**Background**

Surgeons who operate through eyepieces hold one posture for hours, and only one of them sees the full picture. A hospital group wants a surgical exoscope instead: a stereo camera on a jointed arm, on a wheeled cart, watched on a separate monitor. The hospitals own the machines. Their own technicians repair them between operations, with hand tools.

**Goals**

- A stereo picture with 4K detail throughout a zoom of at least 5:1, sharp from 250 to 500 mm in front of the lens.
- The camera reaches 1.2 m from the stand's vertical axis.
- One hand frees, moves and places the camera. Let go, or without power, it stays put against 20 N in any direction, in any pose.
- The surgeon can aim the view about two axes by foot, at 5 degrees a second.
- The camera carries a sterile drape of 0.2 kg.
- It survives a downward pull of 100 N on the camera without damage or tipping. Each push handle takes 200 N.

**Constraints**

- 200 machines a year.
- Parked: at most 2.0 m high, 1.2 m long and 0.8 m wide with the wheels turned any way. At most 250 kg.
- Mains 230 V, at most 400 W, by an IEC 60320 C14 inlet. Equipotential pin 6 mm to DIN 42801. Video on 75 ohm BNC. Safety to IEC 60601-1.
- A sterile drape covers the arm, so nothing on it may snag or pinch. The cart is wiped down daily, and spilled fluid must not reach mains parts.
- The maker builds machines in small series. It can justify closed moulds only for parts under half a metre, and has no line for assembly: one fitter builds each machine.

---

## What the arm has to hold

Six axes place and aim the camera: swivel, shoulder, elbow, forearm roll, tilt and image roll. The links are 860 and 750 mm. With the upper arm 45° forward and the forearm level, the camera stands 860 × sin 45° + 750 = 1,358 mm out.

Each axis gets a permanent-magnet brake that holds without power. The 20 N at the worst point of the head sets their size:

| Axis | Range | Longest lever | Needed | Brake |
|---|---|---|---|---|
| Swivel | ±100° | 1.47 m | 29 N m | 60 N m |
| Shoulder | ±45° | 1.66 m | 33 N m | 45 N m |
| Elbow | 36 to 146° | 0.87 m | 17 N m | 28 N m |
| Forearm roll | ±150° | 0.14 m | 2.8 N m | 4 N m |
| Tilt | ±110° | 0.12 m | 2.4 N m | 4 N m |
| Image roll | ±135° | 46 mm | 0.9 N m | 1 N m |

A downward pull of 100 N can slip every brake but the swivel's, so hard stops must take it.

Nothing interlocks the hand-moved axes. With ±150° of swivel a folded arm could be led against its own tower and handles, and pinch a hand or the drape, so stop pins end the swivel at ±100°. At the tower's height the wrist stands at least 0.49 m out, which at 100° is 0.34 m from the tower's corner. The head reaches 0.14 m round the wrist, and 0.34 − 0.14 = 0.2 m stays free, where a hand needs 0.1.

## Balancing 5 kg over a patient

Forearm, wrist and head weigh about 5.2 kg and load the elbow with about 2.4 kg m, or 24 N m. One hand can't carry that through an operation.

| Option | Result |
|---|---|
| Motors at elbow and shoulder | must hold 24 N m all the time, and the hand must drive their gears backwards |
| Springs | one broken spring lets the head drop when the brakes open |
| Weight 0.2 m behind the elbow | 12 kg there, which asks 12 × 860 / 137 = 75 kg more at the shoulder: about 300 kg in all |
| **One low weight, joined to the forearm by a link** | about 41 kg balances both axes |

The weight hangs on a pivot 137 mm below the shoulder. A tie link on 33 mm cranks keeps it parallel to the forearm. The link pulls hardest with the upper arm 45° forward and the elbow open to 146°, where the forearm rises at 11°: 24 × cos 11° / (0.033 × sin 146°) = 1.3 kN. Its eye has 6 × 6 mm of steel left, so it sees 35 MPa. It runs inside the 68 × 50 mm beam, where no drape can catch.

Steel plates trim the balance. The weight's tail ends in an arc that clears the tower by about 25 mm.

## Aiming by foot, moving by hand

Only tilt and forearm roll are driven. A gear motor of 270:1 and a 3:1 gear pair give 5°/s at 5 × 810 / 6 = 675 rpm. Such a reduction can't be pushed by hand, so an electromagnetic tooth clutch opens when the trigger is held.

The motor's 1.5 N m gives 4.5 N m at the joint before losses, and the clutch passes 6. The drape asks 2 N × 0.116 m = 0.23 N m. The brakes sit on the joints' own shafts, so gear backlash doesn't reach the locked head.

Head and link 2 lie 46 mm on opposite sides of the roll axis and balance each other. The head's shell is brass, which brings its centre of gravity up to the tilt axis.

## Optics in a 55 mm barrel

Objective and focus lens serve both eyes. To focus from 220 to 550 mm, their spacing changes by 5.1 mm, and the slide has 6. Zoom lens and compensator take the focal length from 16 to 96 mm.

4K needs 1,920 line pairs. At f/3.9, which holds up to 51 mm of focal length, diffraction cuts off near 1,980. At 96 mm the compensator's clear 13 mm gives f/7.4 and about 1,060. The barrel has no room for a larger lens.

## A cart that stands still

The iron base is also ballast. Four 125 mm castors are rated for 125 kg each, and a pedal on each locks wheel and swivel. Two sprung floor locks would push the rear up with 350 N each, just where a pull forwards lifts it.

The swivel post runs in two taper roller bearings whose seats are 127 mm apart. The 100 N pull, at the head's far end, loads them with 100 × 1,474 / 127 = 1.16 kN.

## Pieces and processes at 200 a year

| Pieces | Material | Process, and what it asks |
|---|---|---|
| Base, pedestal | cast iron | sand cast; drafted ribs, milled or turned seats |
| Column, link 2, handles | aluminium A356 | sand cast; crowned or drafted faces |
| Hub and fork halves | aluminium 6061 | milled from plate in two set-ups |
| Beam | aluminium 6063 | extruded, sawn |
| Post, shoulder and elbow shafts | steel C45 | turned hollow |
| Wrist shafts | aluminium 7075 | turned hollow |
| Counterweight | steel S235 | flame cut, milled |
| Base cover, deck, side and front covers | ABS | vacuum formed; base cover and deck split in halves |
| Tower cheeks, caps, collar | ABS | moulded, under 0.4 m |
| Lamp box, console, rear panel | steel DC01 | laser cut, bent where needed |
| Grip, drive cover, lever | PA12 | printed from powder; no tool |

Brakes, gear motors, clutches, bearings, lenses, camera modules, light engine, supply and castors are bought.

## Cables and fluids

The shafts of all six axes are hollow, so the bundle only twists there. The bores are 36 mm in the post, 26 at the shoulder, 15 at the elbow, 14 in the wrist and 12 at the head. Light guides bend at 15 mm radius.

The arm carries nothing above 24 V. The 24 V loads add up to (3.8 + 5 + 5.5) A × 24 V = 343 W.

A sheet gutter under the lamp box's inner edge drains spills through a hose, past the mains parts.

## Building and repairing it

1. Castors and the pedestal with its post go on the base.
2. The frame is filled on the bench, set on the base and covered.
3. Column, shoulder, hub, beam and elbow follow.
4. Wrist and head are built and shimmed on the bench, then hung on the arm.
5. The weight goes on last, and plates trim the balance. Until then the arm, 45° forward with the forearm level, would put 5.2 × 9.81 × 0.61 + 24 = 55 N m on the shoulder's 45 N m brake. With the wrist off, the weight would pull the arm up instead, with at most 24 + 24 / 0.75 × 0.61 = 44 N m, too near the brake's 45. So the arm is built, and weight or wrist taken off, with the mains unplugged, the upper arm on its forward stop and the forearm hanging plumb. Without the weight, the arm then leans on the stop; without the wrist, only 24 / 0.75 × 0.61 = 20 N m pull at the brake. Labels on the weight's cap and on link 2, which the model leaves out, show this pose.

Base cover and deck come off in halves with frame and column in place. Castors unscrew. The light guides part in link 2, so the head's short lengths can be renewed alone. The sensors are bonded in place on a test chart, so the optics must be swapped whole. Whether technicians manage the repairs between operations, and one fitter the build with a hoist for base and weight, has to be tried on the first machine.

## Check against the brief

| Target | Verdict |
|---|---|
| 4K throughout the zoom | **missed**: beyond 51 mm of focal length it falls to about 1,060 line pairs at 96 mm, a little above HD. Below 51 mm, with the cut-off at 1,980, under 1% of contrast is left at 1,920. Wider lenses and barrel must be worked out, to lift the cut-off well above 1,920; they cost a heavier head and counterweight |
| Zoom 5:1, focus 250 to 500 mm | met: 6:1, 220 to 550 mm |
| Reach 1.2 m | met: 1.36 m |
| One-hand movement | to be tested; under 1 N m of imbalance is expected without the drape, which adds up to 1.5 N m at the elbow |
| Holds 20 N | met on five axes; to be tested at image roll, where 0.9 of the brake's 1 N m is used before any imbalance of the drape. The wider barrel needs a stronger brake there, since 20 N uses up this one at a lever of 1 / 20 = 0.05 m |
| 5°/s, 0.2 kg drape | met |
| 100 N pull, damage | to be tested: the beam's screws may slip within the spigot's 0.15 mm play, and the elbow's 6 mm stop pin takes up to 100 × 0.87 / 0.033 = 2.6 kN |
| 100 N pull, tipping | to be tested for hold and tipping, with all castors locked. Sideways 126 N m stands against about 300; forwards the pull acts up to 1.40 m ahead of the front wheels, with 140 N m, and what stands against that has to be measured |
| 200 N on each handle | to be tested; a push at the grip's top puts about 535 N on a screw, 200 × 0.215 / 0.089 = 483 N of it by the lever |
| Parked size | met: 1.78 m high, and 1.05 + 0.075 = 1.13 m long with the tower moved back. The castors' pedals swing 128 mm round stems that stand 256 mm from the middle: 2 × (256 + 128) = 768 mm wide |
| 250 kg | to be checked: 214 kg now, but each kilogram that the wider lenses and barrel add to the head asks 860 / 137 = 6.3 kg of counterweight, so the head may gain at most 36 / 7.3 = 4.9 kg |
| 230 V, sockets | met with parts bought to the brief's standards: the rear panel has places for the C14 inlet, the equipotential pin and four video sockets |
| 400 W | to be tested: 343 W of load allows the supply 57 W of losses |
| IEC 60601-1, drape, fluids | to be tested, but pinching is missed, as told below. Wiping is to be tested too: some disinfectants crack ABS, and the covers then need another plastic |
| Closed moulds under half a metre | met |

Four weak spots remain. With the arm forward, the weight's tail comes within 25 mm of the tower, where a hand needs 100, so the tower must move back 75 mm; frame, deck, lamp box and covers have to be worked out anew round it. Fingers can be caught too: with the elbow shut to 36°, the forearm's neck comes within 1.5 mm of the beam, and the cap on the weight's disc swings past the column within 9 mm, where a finger needs 25. The neck and the elbow's stop must change, and the disc needs more room or a guard. The castors all trail the same way, so some pedals always lie under the base cover, with 47 mm above them: at the front castors 20 mm in from its edge if the cart last rolled forwards, but 150 mm on one side if it last rolled sideways. So it must roll forwards before it is locked, and whether a shoe then reaches the front pedals has to be tested. And from a standstill, two castors climb only about 4 mm with 400 N on the handles. IEC 60601-1 has the cart roll over a 10 mm threshold, which must be tested at walking pace; if it sticks, it needs larger wheels.

The model that follows doesn't have the tower moved back or the finger traps cured, nor the wider lenses and barrel with their stronger brake. The tower, the finger traps, and the castors' tests for hold and tipping, hold up its release, since people could be hurt. So do the lenses, since you asked for 4K throughout.

design.py (build123d, millimetres) builds the pieces and their assembly, and ends with product, the parts list, where each made piece names the folder of its shop programs. Part 1 of 7:

FILE: design.py
"""Surgical exoscope: a stereo camera on a counterweighted six-axis arm, on a cart. Axes are numbered from the camera to the floor."""

import functools
import math

from build123d import *


# ---------------------------------------------------------------- axes and links
SWIVEL_X, SHOULDER_Z = 133, 963
UPPER_ARM, FOREARM, LINK1_LENGTH = 860, 750, 92
HEAD_ASIDE = 46  # head and link 2 lie on opposite sides of axis 3, and balance each other about it
LINK2_ASIDE = LINK1_LENGTH - HEAD_ASIDE
SWIVEL_POSE, LEAN, DIP, HEAD_LEAN = -23, 26, 25, 3  # column from straight ahead, upper arm behind plumb, forearm under level, lens behind plumb
ELBOW_POSE = 90 - LEAN - DIP  # between upper arm and forearm
SWIVEL_REACH, SHOULDER_REACH, ROLL_REACH, TILT_REACH, IMAGE_REACH = 100, 45, 150, 110, 135  # each way; the swivel's keeps a folded arm off tower and handles
ELBOW_SHUT, ELBOW_OPEN = 36, 146
OVERRUN = 2  # driven axes meet their stops this far past their range
CRANK, PIVOT_DROP = 33, 137  # parallelogram: its short side, and the weight's pivot under the shoulder

# ---------------------------------------------------------------- cart
SLOPE = 26  # of the flanks' top edge, deck, handle rails and vents
REAR, SEAM, FRONT, HALF_WIDTH = -296, 209, 287, 290
FLANK_TOP, RIDGE, RIDGE_Y, DECK_EDGE = 675, 34, 250, 288
SKIRT_BOTTOM, SKIRT_HIGH, SKIRT_LOW, SKIRT_KNEES = 135, 340, 240, (-236, -18)
SKIRT_PLAN, SKIRT_DRAFT = [(-302, 297, 30), (112, 297, 100), (150, 307, 100), (306, 307, 30)], 3
SKIRT_NOSE, SKIRT_WINDOW = (338, 0, 2400), (-281, 245, -247, 247, 11)  # window for the frame
SKIRT_WALL, FLANK_WALL, NOSE_WALL, DECK_WALL, MOULD_WALL, CAP_WALL, DRAFT = 2.5, 3.5, 3.2, 3, 3, 2.5, 1
MOULD_FILLET, SHUT_OFF = MOULD_WALL / 2, 3  # inside corners of mouldings; lean of the open edges, along which core and cavity shut on each other
FLANK_DEPTH, FLANK_DRAFT, COVER_GAP = 44, 2, 2.5
DECK_START, TROUGH, TROUGH_DEPTH = 140, (160, 535, 200, 70), 40  # down the slope; trough: start, end, half width, corner
COLLAR_HOLE, MIDDLE_SEAM, DECK_SEAM = (472, 69), 0.6, 2  # the seams between the halves of base cover and deck
SEAL, SEAL_SQUEEZE = 4, 0.7  # foam strips in the deck's seam and along its upper edge
BASE_BOTTOM, BASE_TOP, BASE_SEAT, BASE_PLATE, BASE_SIZE = 140, 209, 207.5, 24, (556, 552)
BASE_POCKETS, BASE_RIM, BASE_STRIP, BASE_BORE = [(-260, -90), (-76, 14), (28, 260)], 258, 205, 146
CASTOR_X, CASTOR_Y, CASTOR_SEAT, CASTOR_TURN, CASTOR_TRAIL, WHEEL = (-195, 243), 256, 142, 10, 38, 125
BASE_BALLAST = [(-280, -204, -178, -82), (-280, -204, 82, 178)]  # left solid at the rear, against a pull forwards
BASE_CABLE_HOLE, BASE_CLAMP_HOLES = (90, -135, 36), [(x, y) for x in (-150, 220) for y in (-180, 180)]
CASTOR_PEDAL = [(-85, -12), (-85, 12), (-107, 12), (-107, 25, 4), (-126, 25, 6), (-126, -25, 6), (-107, -25, 4), (-107, -12)]  # behind the wheels; locks wheel and swivel
CASTOR_PEDAL_Z = (-62, 8)  # underside, thickness
SKIRT_POSTS_AT = [(-250, 268), (10, 268), (190, 268), (262, 40)]
FRAME_Y, FRAME_SHEET, FRAME_FOOT, FRAME_SCREW_X, FRAME_SCREW_Y = 243, 4, 206, (-180, -50, 160), 221
BAR, BAR_HOLE_Y, BAR_OUTER_Y, PANEL_SHEET = 20, 120, 215, 2  # cross bars
PANEL_HALF = FRAME_Y - FRAME_SHEET - 0.5
SHELF_Z, SHELF_X, SHELF_BARS = 320, (-255, 12), (-243, -2)
REAR_PANEL_X, REAR_PANEL_Z, REAR_SHEET, REAR_BARS = -278, (225, 506), 3, (385, 490)
DECK_BARS, NOSE_BAR = (185, 370), 558  # down the slope
RIDGE_PLAY = 0.25  # under the deck's ridges, where the formed wall comes out thickest
BLOCK_LENGTH, BLOCK_HOLES, BLOCK_SCREW_UP, REAR_BLOCKS, FRONT_BLOCKS = 48, (25, 39), 13, (365, 468), (275, 390)  # the side covers are screwed to them at both ends
CHEEK_Y, CHEEK_INNER = 250, 190
TOWER = [(-296, 792), (-381, 836, 6), (-381, 887, 10), (-230, 972, 10), (-195, 972, 12)]
CHEEK_SCREWS = [(-225, 955), (-305, 911), (-366, 877), (-277, 714), (-222, 685), (-210, 940), (-210, 821)]
CHEEK_TRAY = [(-296, 919, 4), (-265, 937, 8), (-236, 935, 8), (-220, 924, 4), (-245, 907, 14), (-275, 908, 14)]
TOWER_FRONT_X, TOWER_FRONT_TOP, TOWER_BARS, CHEEK_SEAM_Z = -206, 904, (740, 840), 774
CONSOLE, CONSOLE_BEND = [(-204, 906.5), (-204, 968), (-229, 968), (-378, 885), (-378, 838), (-293, 795), (-293, 770)], 6
NICHE, CONSOLE_BAR_Z, SCREEN_ALONG = (-238, 168, 908), 858, 72
SCREEN, SCREEN_RIM, SCREEN_PLAY = (100, 165), 8, 0.5  # body of a 7 inch display; its glass overhangs, and is bonded to the console
LAMP_BOX = [(-285, 760), (-404, 815), (-468, 782), (-468, 530), (-423, 507), (-279, 507)]
GUTTER_X, GUTTER_Z, GUTTER_SCREW_Z, DRAIN_Y, OUTLET_X = (-296, -250), (735, 757, 792), 748, -110, -405  # under the lamp box's inner edge: floor, rear wall, front wall
LAMP_BEND, LAMP_BARS = 10, [(0, 26), (1, 22), (2, 126), (4, 42)]  # each bar: which side of the box, how far along it
UPPER_VENTS, LOWER_VENTS, VENT_WIDTH = (-337, 712, 7.4, 8, -440, 785), (-444, 556, 8.2, 6, 30, 532), 3
FAN_AT, FAN_HOLES, FAN_THICK, GRILLE, LIGHT_ENGINE_Z = (-325, 150), 71.5, 25, (76, 5.5), 718  # the fans blow down through the lamp box's floor; grille: diameter, pitch
LIGHT_PORTS = (-72, -48)  # on the light engine, for flood and spot
RAIL_START, RAIL, STRUT_X, HANDLE_Y, HANDLE_WIDTH, GRIP_D = (-298, 680), 15, -387, 260, 30, 26
GRIP_PATH, HANDLE_SCREW_X = [(-560, 800), (-560, 866), (-440, 937)], (-330, -410)
GUIDE_COVER = [(-450, 743, 6), (-300, 670, 6), (-300, 536, 6), (-324, 536, 10), (-450, 608, 10)]
GUIDE_BULGE, GUIDE_BULGE_TOP, GUIDE_PLATE = [(-460, 3), (-362, 44, 30), (-318, 44, 12), (-310, -4)], 658, 8
GUIDE_SCREWS, LEVER_AT, LEVER_LENGTH, LEVER_THROW = [(-433, 721), (-344, 679), (-433, 620), (-350, 571)], (-376, 682), 40, 30
LEVER_KNOB = (14, 10)  # on its tip: diameter, height
LEVER_PEG_R, LEVER_PEG = 18, 6
HOOK_Y, HOOK_Z, HOOK_REACH, HOOK_D, HOOK_BEND = 226, (284, 352), 68, 10, 15
BAIL_AT, BAIL_SPAN, BAIL_HEIGHT, BAIL_WIRE = (593, 205), 28, 13, (3, 5, 8)  # wire: diameter, bend, length under the cover's face
INLET_AT, EARTH_AT, PEDAL_SOCKET_AT, VIDEO_SOCKETS = (205, 437), (160, 415), (-160, 450), [(y, z) for z in (450, 470) for y in (148, 170)]  # y, z
FOOT_SWITCH_AT, FOOT_SWITCH_SIZE, SOLE_MAGNET, REST_PEG, REST_Y = (0, 439), (260, 126), (25, 6), (16, 25, 6), 90  # stowed on the rear panel, on two pegs: diameter, length, stud
SWITCH_FEET, SWITCH_WAIST, SWITCH_DECK, ROCKER_SPAN, AIMING_PAD = 3, (224, 90, 6, 17), 23, (65, 120), (70, 37)  # the pad stands above the rockers, with room for a shoe between them
PEDAL_CORD, CORD_TURNS = 5, 6  # 4 m, wound two abreast in the switch's waist
EARTH_STUD_AT, FRAME_EARTH_X, PANEL_EARTH_Y, WRAP_EARTH_Z, TOWER_EARTH_Z = (120, 420), -228, 150, 600, 790
PROCESSOR_AT, SUPPLY_AT, BOARD_AT, BOARD, BOARD_HOLES, BOARD_LIFT = (-122, 105), (-122, -38), (-122, -145), (190, 110), (180, 100), 10
PLUGS = {"supply": (72, 44), "link": (-50, 46), "pedal": (-86, 0), "lock": (-66, -46), "right fan": (-52, -46), "left fan": (-38, -46), "elbow": (42, -46), "shoulder": (56, -46), "swivel": (70, -46), "arm": (85, -2)}  # on the controller
PROCESSOR_SIZE, SUPPLY_SIZE = (200, 200, 110), (170, 70, 50)

# ---------------------------------------------------------------- axis 6 and column
PEDESTAL_FLANGE, PEDESTAL_PCD, PEDESTAL_D, PEDESTAL_TOP, PEDESTAL_CORE = 200, 178, 140, 402, 90
PEDESTAL_FOOT, PEDESTAL_FLANGE_TOP, SWIVEL_BEARING_Z, DRAG_Z, DRAG_PAD = 203, 225, (253, 380), 320, 21
POST_BORE, POST_HEAD, POST_SHOULDER, POST_SPIGOT, SWIVEL_STOP_R, SWIVEL_STOP_Z, SWIVEL_STOP_DEPTH, POST_NUT = 36, 90, 405.3, 40, 62, 414, 24, 18
GREASE_RING, SLINGER, SLINGER_Z = 0.3, (152, 3), 423  # seals of the tapered bearings, and the disc that throws drips clear of them
COLLAR_D, COLLAR_BOTTOM = 128, 432
COLUMN_WIDTH, COLUMN_OUTER, COLUMN_INNER, COLUMN_TOP, COLUMN_FOOT = 130, 195, 132, 1048, 516
COLUMN_KNEE, COLUMN_HEEL, COLUMN_INSTEP, COLUMN_TOE = 614, 62, 664, 590
COLUMN_CROWN, COLUMN_ARCH, COLUMN_WALL = 8, 22, 6
COLUMN_DOME = (-60, -162.5, 912, 20)  # the round swelling on its rear flank: centre, radius
POST_SCREW_Z, POST_SCREW_ANGLES = 536, (50, 130)

# ---------------------------------------------------------------- axis 5, counterweight, upper arm, axis 4
SHOULDER_SEAT, SHOULDER_PILOT, SHOULDER_FLANGE, SHOULDER_PCD, SHOULDER_BARREL = 131, 108, 129, 118, 90
SHOULDER_LEAD_WAY = (56, 270, 8)  # notch in the column's pilot, by which the brake's lead goes in beside its magnet: radius, angle, diameter
SHOULDER_WAIST = (86, 60)  # makes room for the heads of the brake's screws: diameter, start
SHOULDER_BEARINGS, SHOULDER_BORE, SHOULDER_LUG, SHAFT_SCREW_R = (46, 116), 26, (15, 7), 34  # stop lug: half its angle, height
SHAFT_SCREW_PAIR = 30  # degrees between the screws of each of three pairs, which a driver reaches past the tie link
CAP_SEAT, CAP_FACE, SHOULDER_CAP_SCREW, ELBOW_CAP_SCREW = 196, 57, 38, 39.5
SHROUD_D, SHROUD_Z = 95, (36.7, 58)  # over the shoulder's stop
SHOULDER_CAP, ELBOW_CAP = (92, (90, 8, 10), 46), (96, (92, 27, 30), 55)  # diameter at the base; diameter, height and radius of the knee; length
HUB_HALF, HUB_TOP, HUB_CORE, HUB_POCKET, RING_HALF = 36, 55, 50, 19, 30
PIVOT_SHOULDER, ELBOW_SHOULDER, HUB_PILOT, HUB_BORE, HUB_CABLE_WAY = 60, 37, 34, 28, (-4, 10, 30, 81, 4.2)
RING_ENDS, RING_SCREW_R, RING_SCREW_ANGLES = (165, 410), 67, (190, 290, 390)
HUB_TIES, HUB_TIE_SEATS, HUB_DOWELS = [(-53, -30), (42, -58), (3, 102)], (28, 28, 5), [(-55, -62), (27, -36)]
DRUM_D, DRUM_INNER, DRUM_THICK, DRUM_EDGE, DRUM_CAP_D, DRUM_CAP_SEAT, DRUM_PCD, DRUM_SEAT = 166, 38, 78, 6, 150, 3.8, 24, 40
TAIL, TAIL_WIDTH, TAIL_CORNER, TAIL_TURN = 196, 220, 12, 0.5  # the weight behind the pivot; its end is an arc about it, 25 mm clear of the tower in any pose
TRIM_PLATES, TAIL_PLATES, TRIM_PLATE, TRIM_PLATE_SCREW_R = 4, 6, 4, 32  # up to two more or fewer of each trim shoulder and elbow, by 0.7 N m a plate
TRIM_SCREW_LENGTHS = {2: (16, 20), 3: (20, 25), 4: (25, 30), 5: (30, 35), 6: (35, 40)}  # the screws go with the number of trim plates: M5 of the plates, M4 of the cap over them
TRIM_SCREW, TRIM_CAP_SCREW = TRIM_SCREW_LENGTHS[TRIM_PLATES]
TAIL_PLATE_ROOT, TAIL_PLATE_INSET, TAIL_SCREW_AT = 80, 12, (135, 24)  # on the weight's far face, away from the column; screws: radius, angle
LIFTING_HOLES = [(20, 54), (20, -54), (-160, 0)]  # to hold the weight on the mill and on the hoist
BEAM_X, BEAM_WIDTH, BEAM_CORNER, BEAM_WALL, BEAM_LIP = (-50, 18), 50, 12, 2.5, 20
SPIGOT, SPIGOT_STEP, SPIGOT_SLAB, SPIGOT_PLAY, BEAM_SCREW_X = 60, 11, (-34, -8), 0.3, -21
HUB_SCREW_ALONG, FORK_SCREW_ALONG = (12, 48), (0, 48)  # the beam's screws, drawn to 22 N m on bare seats; they stand wider at the fork, which has no shoulder for the beam
LINK_CHANNEL, LINK_SHEET, LINK_WIDTH, LINK_EYE, CRANK_SLOT, LOWER_CORE, CRANK_CORE = (-40, -11.5), 6, 10, 14, 7, 26, 27.5
ELBOW_D, ELBOW_HALF, ELBOW_HUB_D, ELBOW_HUB_HALF, FORK_ROOM = 96, 25, 86, 13, 89
FORK_TIES, FORK_DOWEL, FORK_LEAD_WAY, FORK_CABLE_WAY = [(3, -68), (3, -102)], (3, -85), (6.5, 13.5, -60, -34, 3.2), (-3.5, 12.5, -60, -25, 6)
ELBOW_BRAKE_ANGLES, ELBOW_CAP_GAP = (36, 108, 252, 324), 0.5  # the right cap is screwed to the brake's rotor and turns with it; the left stands on two posts
ELBOW_BORE, ELBOW_SEAT, ELBOW_WINDOW, NECK_BORE, NECK_ROOM, DRIFT_HOLE = 15, 26, (-6, 6, -12, 9, 5.5), 12, 40, 6.5

# ---------------------------------------------------------------- forearm, axis 3, link 2, axis 2
NECK_START, TUBE_START, TUBE_END, TUBE_D, SOCKET_D = 38, 100, 325, 54, 48
DRIVE_ANGLE, DRIVE_SLOT, DRIVE_SLOT_START, DRIVE_COVER_D = 188, 35, 140, 39  # about the forearm from the far side
SOCKET_SCREW_ANGLES = [DRIVE_ANGLE + a for a in (60, 180, 300)]
ROLL_START, ROLL_RING_D, ROLL_LENGTH, ROLL_BEARINGS, ROLL_BRAKE_Z = 285, 56, 70, (2, 42), 50
NECK_SPIGOT, NECK_SCREW_X, ROLL_SCREW_X, SOCKET_PLAY = 38, (113, 131), (301, 317), 0.04
SPUR_MODULE, BEVEL_MODULE, WHEEL_TEETH, PINION_TEETH, BEVEL_FACE, BACKLASH = 0.6, 0.7, 54, 18, 4.5, 0.04
SPUR_SKIN = (55, 0.1)  # the spur pair is nitrided: HRC, depth
SPUR_CENTRES = SPUR_MODULE * (WHEEL_TEETH + PINION_TEETH) / 2
MOUNT_GAP, MOUNT_THICK, MOUNT_SCREW_R, MOUNT_DOWEL, READER_R = 20, 10, 20.4, (5, 3), 18.4  # hollow dowels: diameter, depth at each end
WRIST_BRAKE, WRIST_BRAKE_SCREW_R, ARMATURE_SCREW_R, WRIST_FLANGE = (25, 50, 10, 3), 20, 18, 43  # on the shafts of axes 2 and 3: bore, outside, magnet, armature
AIR_GAP = 0.2  # of those brakes, released: a shim at each shaft's shoulder sets it to 0.15 to 0.25
ROLL_LEAD_WAY, TILT_LEAD_WAY = (20, 240, 5), (18.5, 217, 2.5)  # for the brakes' leads: radius, angle, diameter
NODE_BOARD, NODE_LIFT, NODE_HOLES, NODE_BRIDGE, SADDLE = (84, 24, 1.2), 14, [(-38, 8), (38, -8)], (-27, 1.5), (82, 22, 7)  # a board on each gear motor
NODE_PLUGS = {"in": (-37.5, -3.3), "on": (37.5, 3.3), "motor": (-27, -7.4), "keys": (26.5, 7.4), "encoder": (27.5, -7.4), "brake": (18, -7.4), "clutch": (15, 7.4)}
CLUTCH_D, CLUTCH_LENGTH, CLUTCH_NOSE, MOTOR_D, MOTOR_LENGTH, MOTOR_PCD = 32, 26, 16, 22, 78, 27
LINK2_START, LINK2_D, LINK2_BEND, LINK2_WALL, LINK2_SOCKET = 359, (58, 60), (385, 610), 4, 19
KNUCKLE_D, KNUCKLE_SEAM, KNUCKLE_SPIGOT, KNUCKLE_FLAT, KNUCKLE_BORE = 60, 27, 17, 18, 42
KNUCKLE_WAY, KNUCKLE_LEAD_WAY = (20.2, 107, 10), (18.8, -42, 5)  # for the bundle, and behind the wheel for the leads of encoder and brake: radius, angle, diameter
GUARD_Z, GUARD_WALL, GUARD_HOOD = 2, 1.1, (8, 13.5)  # over the bevel gears; hood over the pinion: radius, end
COUPLING, COUPLING_AT, CLIP_LENGTH = (7, 30), (-142, 4.5, 16), 10  # of the light guides, on the tilt motor: diameter, length
TILT_RING_D, TILT_HOLDER_D, TILT_FACE, TILT_NECK, TILT_END = 56, 48, 37, 61.5, 81.5
TILT_BRAKE_Z, TILT_BEARINGS, BEVEL_BACK, KNUCKLE_CAP_SPIGOT = 56.5, (57, 67), 82.5, 7
TILT_LEAD_Z = 75  # floor of the notch in which the leads leave the holder
KNUCKLE_SPOT = (5.5, 27.5)  # spot faces for the set screws on the knuckle's round flank: diameter, floor from axis 2
TILT_READER_Z, TILT_KEY_Z, TILT_KEY_ANGLES, DOG = 79, 78, (120, 240), (2.4, 2)  # two dog-point screws lock the holder in the knuckle

# ---------------------------------------------------------------- axis 1 and head; heights are from axis 2
SHELL_D, SHELL_BORE, SHELL_Z, HEAD_TOP, HEAD_BOTTOM = 67, 62, (-27, 72), 80, -116
SHELL_SEAM = (52, 1.2, 0.4)  # ring under the cap: height, width, depth
LINK1_SCREWS, HOLDER_SCREW_Z, HOLDER_SCREW_ANGLES = (11, 32), 34, (90, 210, 330)
CAP_SPIGOT, CAP_SCREW_ANGLES = (56, 7), (90, 210, 330)  # of the shell's cap: bore, length
HOLDER_Z, HOLDER_CABLE_WAY, IMAGE_BEARINGS, IMAGE_STOP_R, IMAGE_BORE, COVER_BORE = (22, 28, 40), (-8, 8, -40, -22.3, 4.2), (22, 35), 18, 12, 41
PAD_Z, PAD_FLAT, PAD_SIZE, PAD_SCREW, KEY_PITCH, KEY = 5, 33, (24, 50, 7), 18.5, (9, 12), (6.5, 9)
SWITCH_BOARD, PAD_SEAT, PAD_WINDOW, KEY_MAT, KEY_TRAVEL = (19, 44, 1), (-12, 12, -23, 23), (-5, 5, -13, 13, 3.5), 1.5, 1
BARREL_D, BARREL_BORE, BARREL_TOP, BARREL_SCREW_Z, BARREL_SCREW_ANGLES = 55, 50, -33, -38, (0, 120, 240)
GRIP_EDGE_SCREW_ANGLES, GRIP_EDGE_SCREW_Z = (105, 255), -39
GRIP_SCREW_Z, GRIP_BUMPS, TRIGGER_Z, TRIGGER_BLOCK, TRIGGER_SEAT, TRIGGER_TRAVEL = (-60, -100), (-72, -90), -38, 39, 3, 2

# ---------------------------------------------------------------- optics
# Every group is an achromat, the two negative ones too. The objective (f -50) and the focus lens (f 54) are common to both eyes, edged to an oval, and make the light parallel from 220 to 550 mm away.
# Behind them each eye has a compensator (f 32), a zoom lens (f -6) and a relay lens (f 16). The relay's seat is the stop, 9 mm wide at 35.5 mm from the sensor, whose image is 4.3 x 2.4 mm.
# Over 12.3 mm the zoom lens takes the focal length from 16 to 96 mm, while the compensator goes 5.2 mm down and back to hold the focus: the field is 13 to 167 mm wide.
# Up to 51 mm the system works at f/3.9; beyond, the compensator's 13 mm, all that the barrel has room for, leave 1060 at 96 mm.
# The processor evens that out, and stores what offset is left between the eyes at each focal length.
# One light guide floods the widest field, 98 mm at 220 mm; the other lights a spot of 37 mm for the long end of the zoom. Their lenses are edged off centre, to aim at the field's middle.
LENS_PLATE_Z, FRONT_PLATE_Z, ZOOM_Z, COMPENSATOR_Z, FOCUS_Z, PLATE_THICK, SLIDE_THICK = -49, -111, -69, -88, -102, 6, 8  # undersides
ZOOM_RANGE, COMPENSATOR_RANGE, FOCUS_RANGE, LEAD, LEAD_SCREW, STOP_RING = (-4, 10.5), (-1.5, 5.5), (-3, 3), 0.5, 61, 1.5
STEREO_BASE, ROD_AT, ROD_LENGTH, LEAD_SCREW_AT, LIGHT_X, SENSOR_POST_Y, SENSOR_LIFT, PLATE_SCREW_R = 15, (11, 15), 68, (13, 9), 17, 14.5, 35, 22.7
LENS_PLATE_D, SLIDE_RIM, ROD_BORE, GUIDE_BUSH, SLIDE_SPRING = 49, 1.5, 3.03, (5, 20), (3.75, 4.25)  # bush: outside, length; spring: inside, outside
OBJECTIVE, FOCUS_LENS, OVAL_WIDTH = (31, 2.5, 5), (31, 7, 3), 18  # diameter, thickness in the middle and at the rim
COMPENSATOR_LENS, ZOOM_LENS, RELAY_LENS, FLOOD_LENS, SPOT_LENS = (14, 5, 3), (8, 2, 4), (10, 5, 3.5), (8, 5, 2), (8, 3, 1.6)
LENS_PLAY, LENS_LEDGE, ZOOM_LAND, EYE_LAND = 0.03, 0.5, 0.6, 1  # under the small lenses the bore opens out again after a short land
LIGHT_SOCKET, FERRULE, BACK_FOCUS = (10, 24, 14), (3, 20), (1.9, 10)  # diameter, length, start of the ferrule's bore; the fibres end at each lens's focus
LIGHT_GUIDE, GUIDE_BEND = 2.8, 15  # endoscope type, a 2 mm bundle of 30 micron fibres in a silicone sheath: outside, and the radius of every bend
LENS_BOARD, LENS_BOARD_LIFT = (24, 36, 1.2), 6
LENS_PLUGS = {"zoom": (8.3, -5.5), "compensator": (-8.3, -5.5), "focus": (8.3, 5.5), "trigger": (-8.3, 5.5), "in": (0, 0)}

# ---------------------------------------------------------------- standard parts
PITCH = {2: 0.4, 2.5: 0.45, 3: 0.5, 4: 0.7, 5: 0.8, 6: 1, 8: 1.25, 10: 1.5, 12: 1.75}
CLEARANCE = {2: 2.4, 2.5: 2.9, 3: 3.4, 4: 4.5, 5: 5.5, 6: 6.6, 8: 9, 10: 11}  # ISO 273
CAP_HEAD = {2: 3.8, 2.5: 4.5, 3: 5.5, 4: 7, 5: 8.5, 6: 10, 8: 13, 10: 16}  # ISO 4762
COUNTERBORE = {2: 4.4, 2.5: 5, 3: 6.5, 4: 8, 5: 10, 6: 11, 8: 15, 10: 18}
BEARINGS = {"6803": (17, 26, 5, 19.9), "6804": (20, 32, 7, 23.8), "6905": (25, 42, 9, 30.5), "6008": (40, 68, 15, 49), "6910": (50, 72, 12, 57)}  # bore, outside, width, inner ring
TAPER_BEARING = (70, 110, 25, 19)  # 32014: bore, outside, width, cup's width
# permanent-magnet brakes: bore, body, flange, screw circle, screw, flange thickness, magnet, armature, whole length, key; one without a flange is tapped that deep from behind
# At friction 0.3 their torques ask 1.2, 1.2, 1.25 and 0.75 T of the whole face.
BRAKES = {"swivel": (50, 116, 140, 128, 6, 6, 26, 6, 44, 14), "shoulder": (40, 106, 0, 98, 4, 10, 21, 5, 36, 12), "elbow": (25, 86, 0, 74, 4, 10, 18, 7, 35, 5), "image": (17, 42, 54, 48, 2, 2, 10, 2, 18, 0)}
KEY_SIZES = {14: (9, 5.5, 28), 12: (8, 5, 22), 5: (5, 3, 20)}  # DIN 6885 by width: height, seat depth, length
CIRCLIPS = {17: (16.2, 1, 2.3, 3.8), 20: (19, 1.2, 2.6, 4), 50: (47, 2, 5.1, 6.9)}  # DIN 471: groove, thickness, back, lugs
WRIST_FLAT, WRIST_BORE, STOP_DEPTH = 9, 14, 3  # from the axis to the flat that drives a wrist gear; cable bore; depth of the stop grooves
PRESS, PIN_PRESS = 0.06, 0.02  # interference of the elbow's shaft and of dowel pins
PULL_THREAD = (4, 6)  # in the upper crank pin, whose other end lies under the elbow's brake: size, depth
RING_PRESS, CUP_PRESS, CONE_PRESS = 0.01, 0.05, 0.03  # and of ball bearings' rings (k6, K7), which shoulders and circlips locate, and of the tapered bearings' cups and upper cone
EDGE_BREAK = 0.3  # on the cut edges that a hand meets
SHIM = 0.5  # chosen at assembly, to take up each pair of bearings' end play, and to set the wrist's brakes and bevel gears


# ================================================================ sketches, holes and places
def sin(angle):
    return math.sin(math.radians(angle))


def cos(angle):
    return math.cos(math.radians(angle))


def tan(angle):
    return math.tan(math.radians(angle))


def polar(radius, angle, centre=(0, 0)):
    return centre[0] + radius * cos(angle), centre[1] + radius * sin(angle)


def outline(*corners):
    """A sketch through corners (u, v); a third number rounds that corner, or chamfers it if it is negative."""
    anticlockwise = sum(a[0] * b[1] - b[0] * a[1] for a, b in zip(corners, corners[1:] + corners[:1])) > 0
    with BuildSketch() as sketch:
        Polygon(*[corner[:2] for corner in corners[::1 if anticlockwise else -1]], align=None)
        for u, v, *edge in corners:
            if edge:
                vertex = sketch.vertices().sort_by_distance((u, v, 0))[0]
                fillet(vertex, edge[0]) if edge[0] > 0 else chamfer(vertex, -edge[0])
    return sketch.sketch


def between(u0, u1, v0, v1, radius=0):
    return outline(*[(u, v, radius) if radius else (u, v) for u, v in ((u0, v0), (u1, v0), (u1, v1), (u0, v1))])


def turned(*corners):
    """The half section of a round piece, from corners (diameter, z[, edge]), to be revolved about Z."""
    return Plane.XZ * outline(*[(d / 2, *rest) for d, *rest in corners])


def inset(sketch, by):
    with BuildSketch() as smaller:
        add(sketch)
        if by:
            offset(amount=-by, kind=Kind.INTERSECTION)
    return smaller.sketch


def strip(path, thick, radius):
    """The section of a bent sheet: path is one face, the metal lies to its left, radius is that of the inside of the bends."""
    ways = [(Vector(b[:2]) - Vector(a[:2])).normalized() for a, b in zip(path, path[1:])]
    lefts = [Vector(-way.Y, way.X) for way in ways]
    face, back = [path[0][:2]], [tuple(Vector(path[0][:2]) + lefts[0] * thick)[:2]]
    for corner, a, b in zip(path[1:], lefts, lefts[1:]):
        inner, outside = corner[2] if len(corner) > 2 else radius, a.cross(b).Z > 0
        face.append((*corner[:2], inner + thick * outside))
        back.append((*tuple(Vector(corner[:2]) + (a + b) * (thick / (1 + a.dot(b))))[:2], inner + thick * (not outside)))
    return outline(*face, path[-1][:2], tuple(Vector(path[-1][:2]) + lefts[-1] * thick)[:2], *back[::-1])


def sector(inner, outer, start, end, centre=(0, 0), corner=0):
    with BuildSketch() as sketch:
        with BuildLine():
            CenterArc(centre, outer, start, end - start)
            CenterArc(centre, inner, start, end - start)
            for angle in (start, end):
                Line(polar(inner, angle, centre), polar(outer, angle, centre))
        make_face()
        if corner:
            fillet(sketch.vertices(), corner)
    return sketch.sketch


def stop_groove(radius, start, end, pin):
    """An arc 1 mm wider than the pin, whose ends the pin meets at the angles start and end."""
    short = math.degrees(0.5 / radius)
    with BuildSketch() as sketch:
        add(sector(radius - pin / 2 - 0.5, radius + pin / 2 + 0.5, start + short, end - short))
        with Locations(polar(radius, start + short), polar(radius, end - short)):
            Circle(pin / 2 + 0.5)
    return sketch.sketch


def tangent(point, centre, radius, side):
    """Where a line from point touches a circle."""
    du, dv = point[0] - centre[0], point[1] - centre[1]
    return polar(radius, math.degrees(math.atan2(dv, du) + side * math.acos(radius / math.hypot(du, dv))), centre)


def at(x, y, z, way=(0, 0, 1)):
    """A place whose z points the given way: out of a hole, or toward a screw's head."""
    return Location(Plane((x, y, z), z_dir=way))


def circle_of(radius, angles, z, way=1):
    return [at(*polar(radius, angle), z, (0, 0, way)) for angle in angles]


def radial(radius, angles, z):
    return [at(*polar(radius, angle), z, (cos(angle), sin(angle), 0)) for angle in angles]


def round_x(x, radius, angles, y=0):
    return [at(x, y + radius * cos(angle), radius * sin(angle), (0, cos(angle), sin(angle))) for angle in angles]


def flank(side, points, out):
    """Places on a side of the cart (-1 right, 1 left), facing outward."""
    return [at(x, side * out, z, (0, side, 0)) for x, z in points]


def both_flanks(points, out):
    return flank(-1, points, out) + flank(1, points, out)


def on_flank(side, places):
    return [place for place in places if place.position.Y * side > 0]


def stacked(frame, heights):
    return [frame * Pos(0, 0, z) for z in heights]


def paired(frame, z):
    """One place on each side of a frame's xy plane, facing away from it."""
    return [frame * turn * Pos(0, 0, z) for turn in (Rot(), Rot(180, 0, 0))]


def within(frame, places):
    return [frame * place for place in places]


def sunk(places, depth):
    return [place * Pos(0, 0, -depth) for place in places]


def flipped(places):
    return [place * Rot(180, 0, 0) for place in places]


@functools.cache
def hole_form(*steps, point=False):
    """The room of a hole along -Z, from steps (diameter, depth); point ends it in a 140 degree drill's cone."""
    tip = steps[-1][1] + point * steps[-1][0] / 2 * tan(20)
    with BuildPart() as form:
        revolve(turned((0, -steps[0][1]), *[(d, -depth) for d, depth in steps], (0, -tip)), Axis.Z)
    return form.part


def drilled(d, depth, above=0, point=False):
    return hole_form((d, -above), (d, depth), point=point)


def clearance(size, depth, above=0):
    return drilled(CLEARANCE[size], depth, above)


def tapped(size, depth, above=0):
    core = round(size - PITCH[size], 2)
    return hole_form((size, -above), (size, depth), (core, depth), (core, depth + 2 * PITCH[size]), point=True)


def reamed(d, depth, press=PIN_PRESS, stock=0.2):
    return hole_form((d - press, 0), (d - press, depth), (d - stock, depth), (d - stock, depth + 1), point=True)


def ring_seat(bearing):
    """Diameter and width of the seat of a bearing's outer ring."""
    return BEARINGS[bearing][1] - RING_PRESS, BEARINGS[bearing][2]


def journal(bearing):
    """Diameter of the seat of a bearing's inner ring, and of that ring's outside."""
    return BEARINGS[bearing][0] + RING_PRESS, BEARINGS[bearing][3]


def counterbored(size, depth, above):
    """From the face that the head bears on."""
    return hole_form((COUNTERBORE[size], -above), (COUNTERBORE[size], 0), (CLEARANCE[size], 0), (CLEARANCE[size], depth))


def moulded_seat(size, depth, above):
    """A counterbore with draft."""
    return hole_form((COUNTERBORE[size] + 2 * above * tan(DRAFT), -above), (COUNTERBORE[size], 0), (CLEARANCE[size], 0), (CLEARANCE[size] + 2 * depth * tan(DRAFT), depth))


def countersunk(size, depth):
    """From the top of an ISO 10642 head."""
    head, d = 2.24 * size, CLEARANCE[size]
    return hole_form((head + 1, -0.5), (d, (head - d) / 2), (d, depth))


def cut(form, places):
    with Locations(*places):
        add(form, mode=Mode.SUBTRACT)


def deburred(blank):
    """A bent panel, with the edges of its outline and windows broken on both faces."""
    with BuildPart() as panel:
        add(blank)
        sides = [(face, set(face.edges())) for face in panel.faces()]
        square = lambda edge: abs(Vector.dot(*[face.normal_at(edge @ 0.5) for face, rim in sides if edge in rim])) < cos(45)
        chamfer([edge for edge in panel.edges() if not edge.is_closed and abs(edge.length - PANEL_SHEET) > EDGE_BREAK and square(edge)], EDGE_BREAK)
    return panel.part


UP = (Align.CENTER, Align.CENTER, Align.MIN)
NEAR, FAR, ALONG = Rot(90, 0, 0), Rot(-90, 0, 0), Rot(0, 90, 0)  # turn a piece's z to the right side, the left side, or forward
SIDES, CORNERS = (-1, 1), (45, 135, 225, 315)

# ---------------------------------------------------------------- frames of the links
WORLD, PEDESTAL = Pos(), Pos(SWIVEL_X, 0, 0)
COLUMN = PEDESTAL * Rot(0, 0, SWIVEL_POSE)
SHOULDER = COLUMN * Pos(0, 0, SHOULDER_Z) * NEAR
UPPER = COLUMN * Pos(0, 0, SHOULDER_Z) * Rot(0, -LEAN, 0)
HUB = UPPER * NEAR
FORK = UPPER * Pos(0, 0, UPPER_ARM) * NEAR
PIVOT = UPPER * Pos(0, 0, -PIVOT_DROP)
WEIGHT = PIVOT * Rot(0, LEAN + DIP, 0)
FORE = UPPER * Pos(0, 0, UPPER_ARM) * Rot(0, LEAN + DIP, 0)
ROLL = FORE * Location(Plane((ROLL_START, 0, 0), x_dir=(0, cos(DRIVE_ANGLE), sin(DRIVE_ANGLE)), z_dir=(1, 0, 0)))
WRIST = FORE * Pos(FOREARM, HEAD_ASIDE, 0)
KNUCKLE = WRIST * Pos(0, -LINK1_LENGTH, 0)
TILT = WRIST * NEAR
HEAD = WRIST * Rot(0, HEAD_LEAN - DIP, 0)
LINK1 = HEAD * NEAR
PAD = Location(Plane((PAD_FLAT, 0, PAD_Z), x_dir=(0, 1, 0), z_dir=(1, 0, 0)))
TRIGGER = Location(Plane((TRIGGER_SEAT - TRIGGER_BLOCK, 0, TRIGGER_Z), x_dir=(0, -1, 0), z_dir=(-1, 0, 0)))
DECK = Pos(REAR, 0, FLANK_TOP) * Rot(0, SLOPE, 0)


def on_deck(along, up):
    point = (DECK * Pos(along, 0, up)).position
    return point.X, point.Z


def edge_z(x, up=0):
    return FLANK_TOP - tan(SLOPE) * (x - REAR) + up / cos(SLOPE)


def rail_z(x, up=0):
    return RAIL_START[1] - tan(SLOPE) * (x - RAIL_START[0]) + up / cos(SLOPE)


def on_side(path, k, along, depth=0):
    """A frame on side k of an outline in x and z that runs anticlockwise, its z pointing out."""
    (x0, z0, *_), (x1, z1, *_) = path[k], path[k + 1]
    return Pos(x0, 0, z0) * Rot(0, 180 - math.degrees(math.atan2(z1 - z0, x1 - x0)), 0) * Pos(-along, 0, -depth)


# ---------------------------------------------------------------- cross bars: each frame lies on the face that a panel is screwed to
SHELF_SEATS = [Pos(x, 0, SHELF_Z) for x in SHELF_BARS]
REAR_SEATS = [Pos(REAR_PANEL_X + REAR_SHEET, 0, z) * Rot(0, -90, 0) for z in REAR_BARS]
DECK_SEATS = [DECK * Pos(along, 0, RIDGE - TROUGH_DEPTH - DECK_WALL - play) for along, play in zip(DECK_BARS, (RIDGE_PLAY, 0))]
NOSE_SEATS = [DECK * Pos(NOSE_BAR, 0, RIDGE - NOSE_WALL)]
TOWER_SEATS = [Pos(TOWER_FRONT_X - PANEL_SHEET, 0, z) * ALONG for z in TOWER_BARS]
CONSOLE_SEATS = [Pos(CONSOLE[3][0] + PANEL_SHEET, 0, CONSOLE_BAR_Z) * Rot(0, -90, 0), Pos(NICHE[0] + 18, 0, NICHE[2] - PANEL_SHEET)]
LAMP_SEATS = [on_side(LAMP_BOX, k, along, PANEL_SHEET) for k, along in LAMP_BARS]
FRAME_SEATS = SHELF_SEATS + REAR_SEATS + DECK_SEATS + NOSE_SEATS + TOWER_SEATS + CONSOLE_SEATS
SCREEN_SEAT = on_side(CONSOLE, 2, math.dist(CONSOLE[2], CONSOLE[3]) - SCREEN_ALONG)


def panel_screws(seats, thick, y=BAR_HOLE_Y):
    return [seat * Pos(0, side * y, thick) for seat in seats for side in SIDES]


def bar_ends(seats):
    return [(middle.position.X, middle.position.Z) for middle in sunk(seats, BAR / 2)]


# ---------------------------------------------------------------- hole patterns
CASTOR_SEATS = [Pos(x, side * CASTOR_Y, CASTOR_SEAT) for x in CASTOR_X for side in SIDES]
CASTORS = [seat * Rot(0, 0, CASTOR_TURN) for seat in CASTOR_SEATS]
AXLE = Pos(-CASTOR_TRAIL, 0, WHEEL / 2 - CASTOR_SEAT) * NEAR
FRAME_SCREWS = [Pos(x, side * FRAME_SCREW_Y, BASE_SEAT + FRAME_SHEET) for side in SIDES for x in FRAME_SCREW_X]
DECK_POSTS, NOSE_SCREWS = panel_screws(DECK_SEATS[:1], 0, BAR_OUTER_Y), panel_screws(NOSE_SEATS, NOSE_WALL, BAR_OUTER_Y)
DECK_SCREWS = sunk(DECK_POSTS, -TROUGH_DEPTH - DECK_WALL - RIDGE_PLAY) + panel_screws(DECK_SEATS[1:], DECK_WALL)
SKIRT_POSTS = [Pos(x, side * y, BASE_SEAT) for x, y in SKIRT_POSTS_AT for side in SIDES]
SKIRT_SCREWS = [Pos(x, side * y, SKIRT_HIGH if x < SKIRT_KNEES[0] else SKIRT_LOW) for x, y in SKIRT_POSTS_AT for side in SIDES]
FLANK_RIM, BLOCK_END = HALF_WIDTH - FLANK_DEPTH, Pos(0, 0, BLOCK_SCREW_UP) * Rot(0, 90 - FLANK_DRAFT, 0)
FLANK_LEAN = (FRAME_Y + BLOCK_SCREW_UP - FLANK_RIM) * tan(FLANK_DRAFT) + FLANK_WALL  # from a side cover's rim to the inside of its wall, at the screws
FLANK_HEEL, FLANK_TOE = REAR + 1.3, SEAM - 0.5
COVER_BLOCKS = [Location(Plane((end - way * FLANK_LEAN, side * FRAME_Y, z), x_dir=(way, 0, 0), z_dir=(0, side, 0)))
                for side in SIDES for end, way, heights in ((FLANK_HEEL, -1, REAR_BLOCKS), (FLANK_TOE, 1, FRONT_BLOCKS)) for z in heights]
BLOCK_SCREWS = [block * Pos(-along, 0, BAR) for block in COVER_BLOCKS for along in BLOCK_HOLES]
COVER_SCREWS = [block * BLOCK_END * Pos(0, 0, FLANK_WALL) for block in COVER_BLOCKS]
FANS = [Pos(FAN_AT[0], side * FAN_AT[1], LAMP_BOX[-1][1] + PANEL_SHEET) for side in SIDES]
FAN_CORNERS = [fan * Pos(a * FAN_HOLES / 2, b * FAN_HOLES / 2, 0) for fan in FANS for a in SIDES for b in SIDES]
GUTTER_SCREWS = [(x, GUTTER_SCREW_Z) for x in (GUTTER_X[0] + 13, GUTTER_X[1] - 13)]
GUTTER_SEATS = flipped(both_flanks(GUTTER_SCREWS, FRAME_Y - FRAME_SHEET - PANEL_SHEET))
DRAIN, OUTLET = Pos(sum(GUTTER_X) / 2, DRAIN_Y, GUTTER_Z[0] + PANEL_SHEET), at(OUTLET_X, DRAIN_Y, LAMP_BOX[-1][1], (0, 0, -1))
HANDLE_SCREWS = [(x, rail_z(x)) for x in HANDLE_SCREW_X]
HOOK_SCREWS = [at(REAR_PANEL_X + REAR_SHEET, side * HOOK_Y, z, (1, 0, 0)) for side in SIDES for z in HOOK_Z]
HOOKS = [Pos(REAR_PANEL_X, side * HOOK_Y, sum(HOOK_Z) / 2) * Rot(0, -90, 0) for side in SIDES]
BAIL_SEATS = [DECK * Pos(BAIL_AT[0], side * BAIL_AT[1], RIDGE) * Rot(0, 0, 90) for side in SIDES]
BAIL_LEGS = [seat * Pos(side * BAIL_SPAN / 2, 0, 0) for seat in BAIL_SEATS for side in SIDES]
LIGHT_ENGINE = Location(Plane((LAMP_BOX[2][0] + PANEL_SHEET, 0, LIGHT_ENGINE_Z), x_dir=(0, 1, 0), z_dir=(1, 0, 0)))
PROCESSOR, SUPPLY = (Pos(*spot, SHELF_Z + PANEL_SHEET) for spot in (PROCESSOR_AT, SUPPLY_AT))
LIGHT_ENGINE_HOLES, PROCESSOR_HOLES, SUPPLY_HOLES = ([at(a * x / 2, b * y / 2, 0, (0, 0, -1)) for a in SIDES for b in SIDES] for x, y in ((160, 60), (180, 180), (150, 50)))
BOARD_SCREWS = [Pos(a * BOARD_HOLES[0] / 2, b * BOARD_HOLES[1] / 2, 0) for a in SIDES for b in SIDES]
BOARD_SEAT = Pos(*BOARD_AT, SHELF_Z + PANEL_SHEET + BOARD_LIFT)
INLET, EARTH_PIN, PEDAL_SOCKET, FOOT_SWITCH, *VIDEO_OUT = (Location(Plane((REAR_PANEL_X, *spot), x_dir=(0, -1, 0), z_dir=(-1, 0, 0))) for spot in (INLET_AT, EARTH_AT, PEDAL_SOCKET_AT, FOOT_SWITCH_AT, *VIDEO_SOCKETS))
INLET_SCREWS, SOLE_MAGNETS = [Pos(side * 20, 0, 3) for side in SIDES], [Pos(side * REST_Y, 0, 0) for side in SIDES]
REST_PEGS = [FOOT_SWITCH * Pos(side * REST_Y, -(FOOT_SWITCH_SIZE[1] + REST_PEG[0]) / 2, 0) for side in SIDES]
BEHIND_PANEL = Pos(0, 0, -REAR_SHEET) * Rot(180, 0, 0)
EARTH_STUD, FRAME_EARTHS = at(REAR_PANEL_X, *EARTH_STUD_AT, (1, 0, 0)), flipped(both_flanks([(FRAME_EARTH_X, EARTH_STUD_AT[1])], FRAME_Y - FRAME_SHEET))
PANEL_STUDS = CONSOLE_STUD, WRAP_STUD, TOWER_STUD = [on_side(CONSOLE, 4, 50) * Pos(0, PANEL_EARTH_Y, 0) * Rot(180, 0, 0), at(LAMP_BOX[2][0], PANEL_EARTH_Y, WRAP_EARTH_Z, (1, 0, 0)),
                                                     at(TOWER_FRONT_X, -PANEL_EARTH_Y, TOWER_EARTH_Z, (-1, 0, 0))]  # on the outer face, pointing in
LAMP_SIDE_Y = FRAME_Y + PANEL_SHEET
GUIDE = Pos(0, -LAMP_SIDE_Y, 0) * NEAR
GUIDE_SEATS = [Pos(x, z, 3.5) for x, z in GUIDE_SCREWS]
LEVER, LEVER_SCREW = GUIDE * Pos(*LEVER_AT, GUIDE_PLATE), radial(14.5, [0], 10)[0]

PEDESTAL_SCREWS = circle_of(PEDESTAL_PCD / 2, range(30, 390, 60), PEDESTAL_FLANGE_TOP)
SWIVEL_BEARINGS = [Pos(0, 0, SWIVEL_BEARING_Z[0]) * Rot(180, 0, 0), Pos(0, 0, SWIVEL_BEARING_Z[1])]
POST_NUT_Z = SWIVEL_BEARING_Z[0] - TAPER_BEARING[2] - GREASE_RING
SWIVEL_BRAKE = Pos(0, 0, PEDESTAL_FOOT) * Rot(180, 0, 0)
SWIVEL_STOP_PAST = math.degrees(math.asin((5 + 4) / SWIVEL_STOP_R))
SWIVEL_LUGS = circle_of(SWIVEL_STOP_R, [side * (SWIVEL_REACH + SWIVEL_STOP_PAST) for side in SIDES], PEDESTAL_TOP)
SWIVEL_FINGER = radial(POST_HEAD / 2, [0], SWIVEL_STOP_Z)[0]
DRAG = radial(TAPER_BEARING[0] / 2, [90], DRAG_Z)[0]
POST_SCREWS = radial(50, POST_SCREW_ANGLES, POST_SCREW_Z)
SHOULDER_SCREWS = circle_of(SHOULDER_PCD / 2, [22.5 + 45 * k for k in range(8)], SHOULDER_SEAT, -1)
SHOULDER_CLIP = SHOULDER_BEARINGS[1] + BEARINGS["6910"][2] + SHIM
SHOULDER_BRAKE = Pos(0, 0, SHOULDER_SEAT + 4)
SHOULDER_BRAKE_SCREWS = circle_of(BRAKES["shoulder"][3] / 2, CORNERS, SHOULDER_SEAT - 7, -1)
SHOULDER_MOUTH = HUB_HALF + 9
SHOULDER_CAP_SCREWS = circle_of(SHOULDER_CAP_SCREW, (90, 270), 4)
SHAFT_SCREWS = circle_of(SHAFT_SCREW_R, [middle + side * SHAFT_SCREW_PAIR / 2 for middle in (90, 180, 270) for side in SIDES], HUB_POCKET + 7, -1)
SLAB_TOP, HUB_PIVOT = BEAM_WIDTH / 2 - BEAM_WALL, (0, -PIVOT_DROP)
HUB_TIE_SCREWS = [at(*spot, -z, (0, 0, -1)) for spot, z in zip(HUB_TIES, HUB_TIE_SEATS)]
RING_SCREWS = [polar(RING_SCREW_R, angle, HUB_PIVOT) for angle in RING_SCREW_ANGLES]
RING_SEATS = [at(*spot, side * HUB_HALF, (0, 0, side)) for side in (1, -1) for spot in RING_SCREWS]
JOURNAL_END = DRUM_INNER + 20
DRUM_SCREWS = circle_of(DRUM_PCD / 2, (90, 210, 330), JOURNAL_END + 25)
DRUM_OUTER = DRUM_INNER + DRUM_THICK
DRUM_CAP_SCREWS = circle_of(50, (0, 180), DRUM_OUTER)

DRUM_CAP_SEATS = [WEIGHT * NEAR * Pos(0, 0, DRUM_OUTER), WEIGHT * FAR * Pos(0, 0, DRUM_OUTER + TRIM_PLATES * TRIM_PLATE)]
TRIM_PLATE_SCREWS = circle_of(TRIM_PLATE_SCREW_R, (90, 270), 0)
TAIL_SCREWS = circle_of(TAIL_SCREW_AT[0], [180 + TAIL_TURN + side * TAIL_SCREW_AT[1] for side in SIDES], 0)
HUB_BEAM_SCREWS = [(BEAM_SCREW_X, HUB_TOP + along) for along in HUB_SCREW_ALONG]
FORK_BEAM_SCREWS = [(BEAM_SCREW_X, -HUB_TOP - along) for along in FORK_SCREW_ALONG]
BEAM_SCREWS = [at(x, v, -BEAM_WIDTH / 2, (0, 0, -1)) for x, v in HUB_BEAM_SCREWS + [(x, v + UPPER_ARM) for x, v in FORK_BEAM_SCREWS]]
ELBOW_BRAKE = Pos(0, 0, ELBOW_HALF)
ELBOW_BRAKE_SCREWS = circle_of(BRAKES["elbow"][3] / 2, ELBOW_BRAKE_ANGLES, ELBOW_HUB_HALF + 1.2, -1)
ELBOW_ROTOR = sum(BRAKES["elbow"][6:8])
ELBOW_CAP_FOOT = ELBOW_ROTOR - ELBOW_CAP_GAP
ELBOW_CAP_HOLES, ELBOW_CAP_SCREWS = (circle_of(ELBOW_CAP_SCREW, CORNERS[1::2], z) for z in (ELBOW_ROTOR, ELBOW_CAP_FOOT + 4))
ELBOW_CAPS = [frame * Pos(0, 0, ELBOW_HALF + ELBOW_CAP_GAP) for frame in (FORE * NEAR, FORK * Rot(180, 0, 0) * Rot(0, 0, 45))]
ELBOW_CAP_POSTS = circle_of(ELBOW_CAP_SCREW, (0, 180), -ELBOW_HALF, -1)
TIE_LINK = HUB * Pos(*polar(CRANK, 90 + ELBOW_POSE, (0, -PIVOT_DROP)), 0)
NECK_SCREWS, ROLL_SCREWS = ([screw for x in rings for screw in round_x(x, TUBE_D / 2 - 0.1, SOCKET_SCREW_ANGLES)] for rings in (NECK_SCREW_X, ROLL_SCREW_X))
DRIVE_COVER_SCREWS = [round_x(x, 31, [DRIVE_ANGLE])[0] for x in (NECK_SCREW_X[0], ROLL_SCREW_X[1])]
LINK2_END = FOREARM - KNUCKLE_SEAM
LINK2_ROOT_SCREWS = round_x(LINK2_START + 10, LINK2_D[0] / 2 - 1, SOCKET_SCREW_ANGLES)
LINK2_TIP_SCREWS = round_x(LINK2_END - 9, LINK2_D[1] / 2 - 1, SOCKET_SCREW_ANGLES, -LINK2_ASIDE)
MOUNT_SCREWS = circle_of(MOUNT_SCREW_R, (60, 180, 300), 0, -1)
DRIVE_MOUNT, MOUNT_BUSH = ROLL * Pos(0, 0, -MOUNT_GAP - MOUNT_THICK), Pos(-1, 0, 0)
MOUNT_SET_SCREW = at(SPUR_CENTRES + CLUTCH_NOSE / 2 + 4.99, 0, MOUNT_THICK / 2, (1, 0, 0))
ROLL_DRIVE = DRIVE_MOUNT * Pos(SPUR_CENTRES, 0, 0)
BEVEL_APEX = KNUCKLE_SEAM + KNUCKLE_SPIGOT + SHIM  # a shim under the clutch sets the pinion to its mounting distance, and one under the wheel the backlash
TILT_DRIVE = KNUCKLE * Location(Plane((-BEVEL_APEX, 0, 0), x_dir=(0, -1, 0), z_dir=(1, 0, 0)))
MOTOR_SCREWS = circle_of(MOTOR_PCD / 2, (90, 270), -CLUTCH_LENGTH - 3, -1)
NODE_SEAT = Location(Plane((NODE_LIFT, 0, -CLUTCH_LENGTH - 8 - NODE_BOARD[0] / 2), x_dir=(0, 0, 1), z_dir=(1, 0, 0)))
ROLL_NODE, TILT_NODE = ROLL_DRIVE * Rot(0, 0, 180) * NODE_SEAT, TILT_DRIVE * Rot(0, 0, 90) * NODE_SEAT
NODE_SCREWS = [Pos(*spot, 0) for spot in NODE_HOLES]
ROLL_BRAKE, TILT_BRAKE = Pos(0, 0, ROLL_BRAKE_Z) * Rot(0, 0, ROLL_LEAD_WAY[1]), Pos(0, 0, TILT_BRAKE_Z) * Rot(0, 0, TILT_LEAD_WAY[1]) * Rot(180, 0, 0)
WRIST_BRAKE_LENGTH = sum(WRIST_BRAKE[2:]) + AIR_GAP
MAGNET_SCREWS, ARMATURE_SCREWS = circle_of(WRIST_BRAKE_SCREW_R, (60, 180, 300), WRIST_BRAKE[2] - 3), circle_of(ARMATURE_SCREW_R, (80, 170, 260, 350), WRIST_BRAKE[2] + AIR_GAP + 0.3, -1)
ROLL_STOP_Z, TILT_STOP_Z, WRIST_STOP_PAST = ROLL_BRAKE_Z + WRIST_BRAKE_LENGTH + 3, TILT_BRAKE_Z - WRIST_BRAKE_LENGTH - 3, OVERRUN + 9
ROLL_FINGER, TILT_FINGER = radial(WRIST_FLANGE / 2, [180], ROLL_STOP_Z)[0], radial(WRIST_FLANGE / 2, [0], TILT_STOP_Z)[0]
ROLL_STOPS = radial(ROLL_RING_D / 2, [180 + side * (ROLL_REACH + WRIST_STOP_PAST) for side in SIDES], ROLL_STOP_Z)
TILT_STOPS = radial(TILT_RING_D / 2, [side * (TILT_REACH + WRIST_STOP_PAST) for side in SIDES], TILT_STOP_Z)
READER_SCREWS = circle_of(READER_R, (-14, 14), 2.2)
ROLL_READER, TILT_READER = Rot(0, 0, 120) * Rot(180, 0, 0), Pos(0, 0, TILT_READER_Z) * Rot(0, 0, 180)
COUPLINGS = [at(COUPLING_AT[0] - COUPLING[1] / 2, side * COUPLING_AT[1], COUPLING_AT[2], (1, 0, 0)) for side in SIDES]
TILT_KEYS = radial((KNUCKLE_BORE - SOCKET_PLAY) / 2, TILT_KEY_ANGLES, TILT_KEY_Z)
KNUCKLE_CAP_SCREWS = radial((KNUCKLE_BORE - SOCKET_PLAY) / 2, TILT_KEY_ANGLES, LINK1_LENGTH + KNUCKLE_FLAT - KNUCKLE_CAP_SPIGOT / 2)
SHELL_CAP_SCREWS = radial(SHELL_D / 2 - 0.1, CAP_SCREW_ANGLES, SHELL_Z[1] - CAP_SPIGOT[1] / 2)
LINK1_SEATS = [Pos(a * LINK1_SCREWS[0] / 2, b * LINK1_SCREWS[1] / 2, 38.3) for a in SIDES for b in SIDES]
HOLDER_SCREWS = radial(SHELL_D / 2 - 0.1, HOLDER_SCREW_ANGLES, HOLDER_SCREW_Z)
IMAGE_BRAKE = Pos(0, 0, HOLDER_Z[2])
PAD_SCREWS = [Pos(0, side * PAD_SCREW, 5) for side in SIDES]
KEYS = [Pos(a * KEY_PITCH[0] / 2, b * KEY_PITCH[1] / 2, 0) for a in SIDES for b in SIDES]
BARREL_SCREWS = radial(BARREL_D / 2 - 0.1, BARREL_SCREW_ANGLES, BARREL_SCREW_Z)
GRIP_EDGE_SCREWS = radial(BARREL_D / 2 + 2.5, GRIP_EDGE_SCREW_ANGLES, GRIP_EDGE_SCREW_Z)
GRIP_SCREWS = [radial(BARREL_D / 2 + 2.5, [180], z)[0] for z in GRIP_SCREW_Z] + GRIP_EDGE_SCREWS
PLATE_SCREW_ANGLES = (90, 205, 335)
PLATE_SCREWS = circle_of(PLATE_SCREW_R, PLATE_SCREW_ANGLES, 0, -1)
STEREO, SENSOR_POSTS = ([Pos(0, side * y, 0) for side in SIDES] for y in (STEREO_BASE / 2, SENSOR_POST_Y))
RODS = *SLIDE_RODS, COMMON_ROD = [Pos(a * ROD_AT[0], b * ROD_AT[1], 0) for a, b in ((1, -1), (-1, -1), (1, 1), (-1, 1))]
LEAD_SCREWS = ZOOM_SCREW, COMPENSATOR_SCREW, FOCUS_SCREW = [Pos(a * LEAD_SCREW_AT[0], b * LEAD_SCREW_AT[1], 0) for a, b in ((1, -1), (-1, -1), (1, 1))]
SLIDES = {"zoom": (ZOOM_Z, ZOOM_RANGE, ZOOM_SCREW), "compensator": (COMPENSATOR_Z, COMPENSATOR_RANGE, COMPENSATOR_SCREW), "focus": (FOCUS_Z, FOCUS_RANGE, FOCUS_SCREW)}
STOP_RINGS = [HEAD * Pos(0, 0, z + reach[1] + SLIDE_THICK) * COMMON_ROD for z, reach, _ in SLIDES.values()]
BUSH_Z = [ZOOM_Z + SLIDE_THICK - GUIDE_BUSH[1], COMPENSATOR_Z, FOCUS_Z]  # their lower ends
SPRING_Z = [(FRONT_PLATE_Z + PLATE_THICK, BUSH_Z[0]), *[(LENS_PLATE_Z, z + GUIDE_BUSH[1]) for z in BUSH_Z[1:]]]  # at the plate, and at the bush
LIGHT_SEATS, FERRULE_Z = [Rot(0, 0, turn) * Pos(-LIGHT_X, 0, 0) for turn in (0, 180)], [FLOOD_LENS[1] + focus for focus in BACK_FOCUS]
LIGHT_LENS_SEAT, FERRULE_SCREW = at(0, 0, FLOOD_LENS[1], (0, 0, -1)), radial(FERRULE[0] / 2, [180], LIGHT_SOCKET[1] - 5)[0]
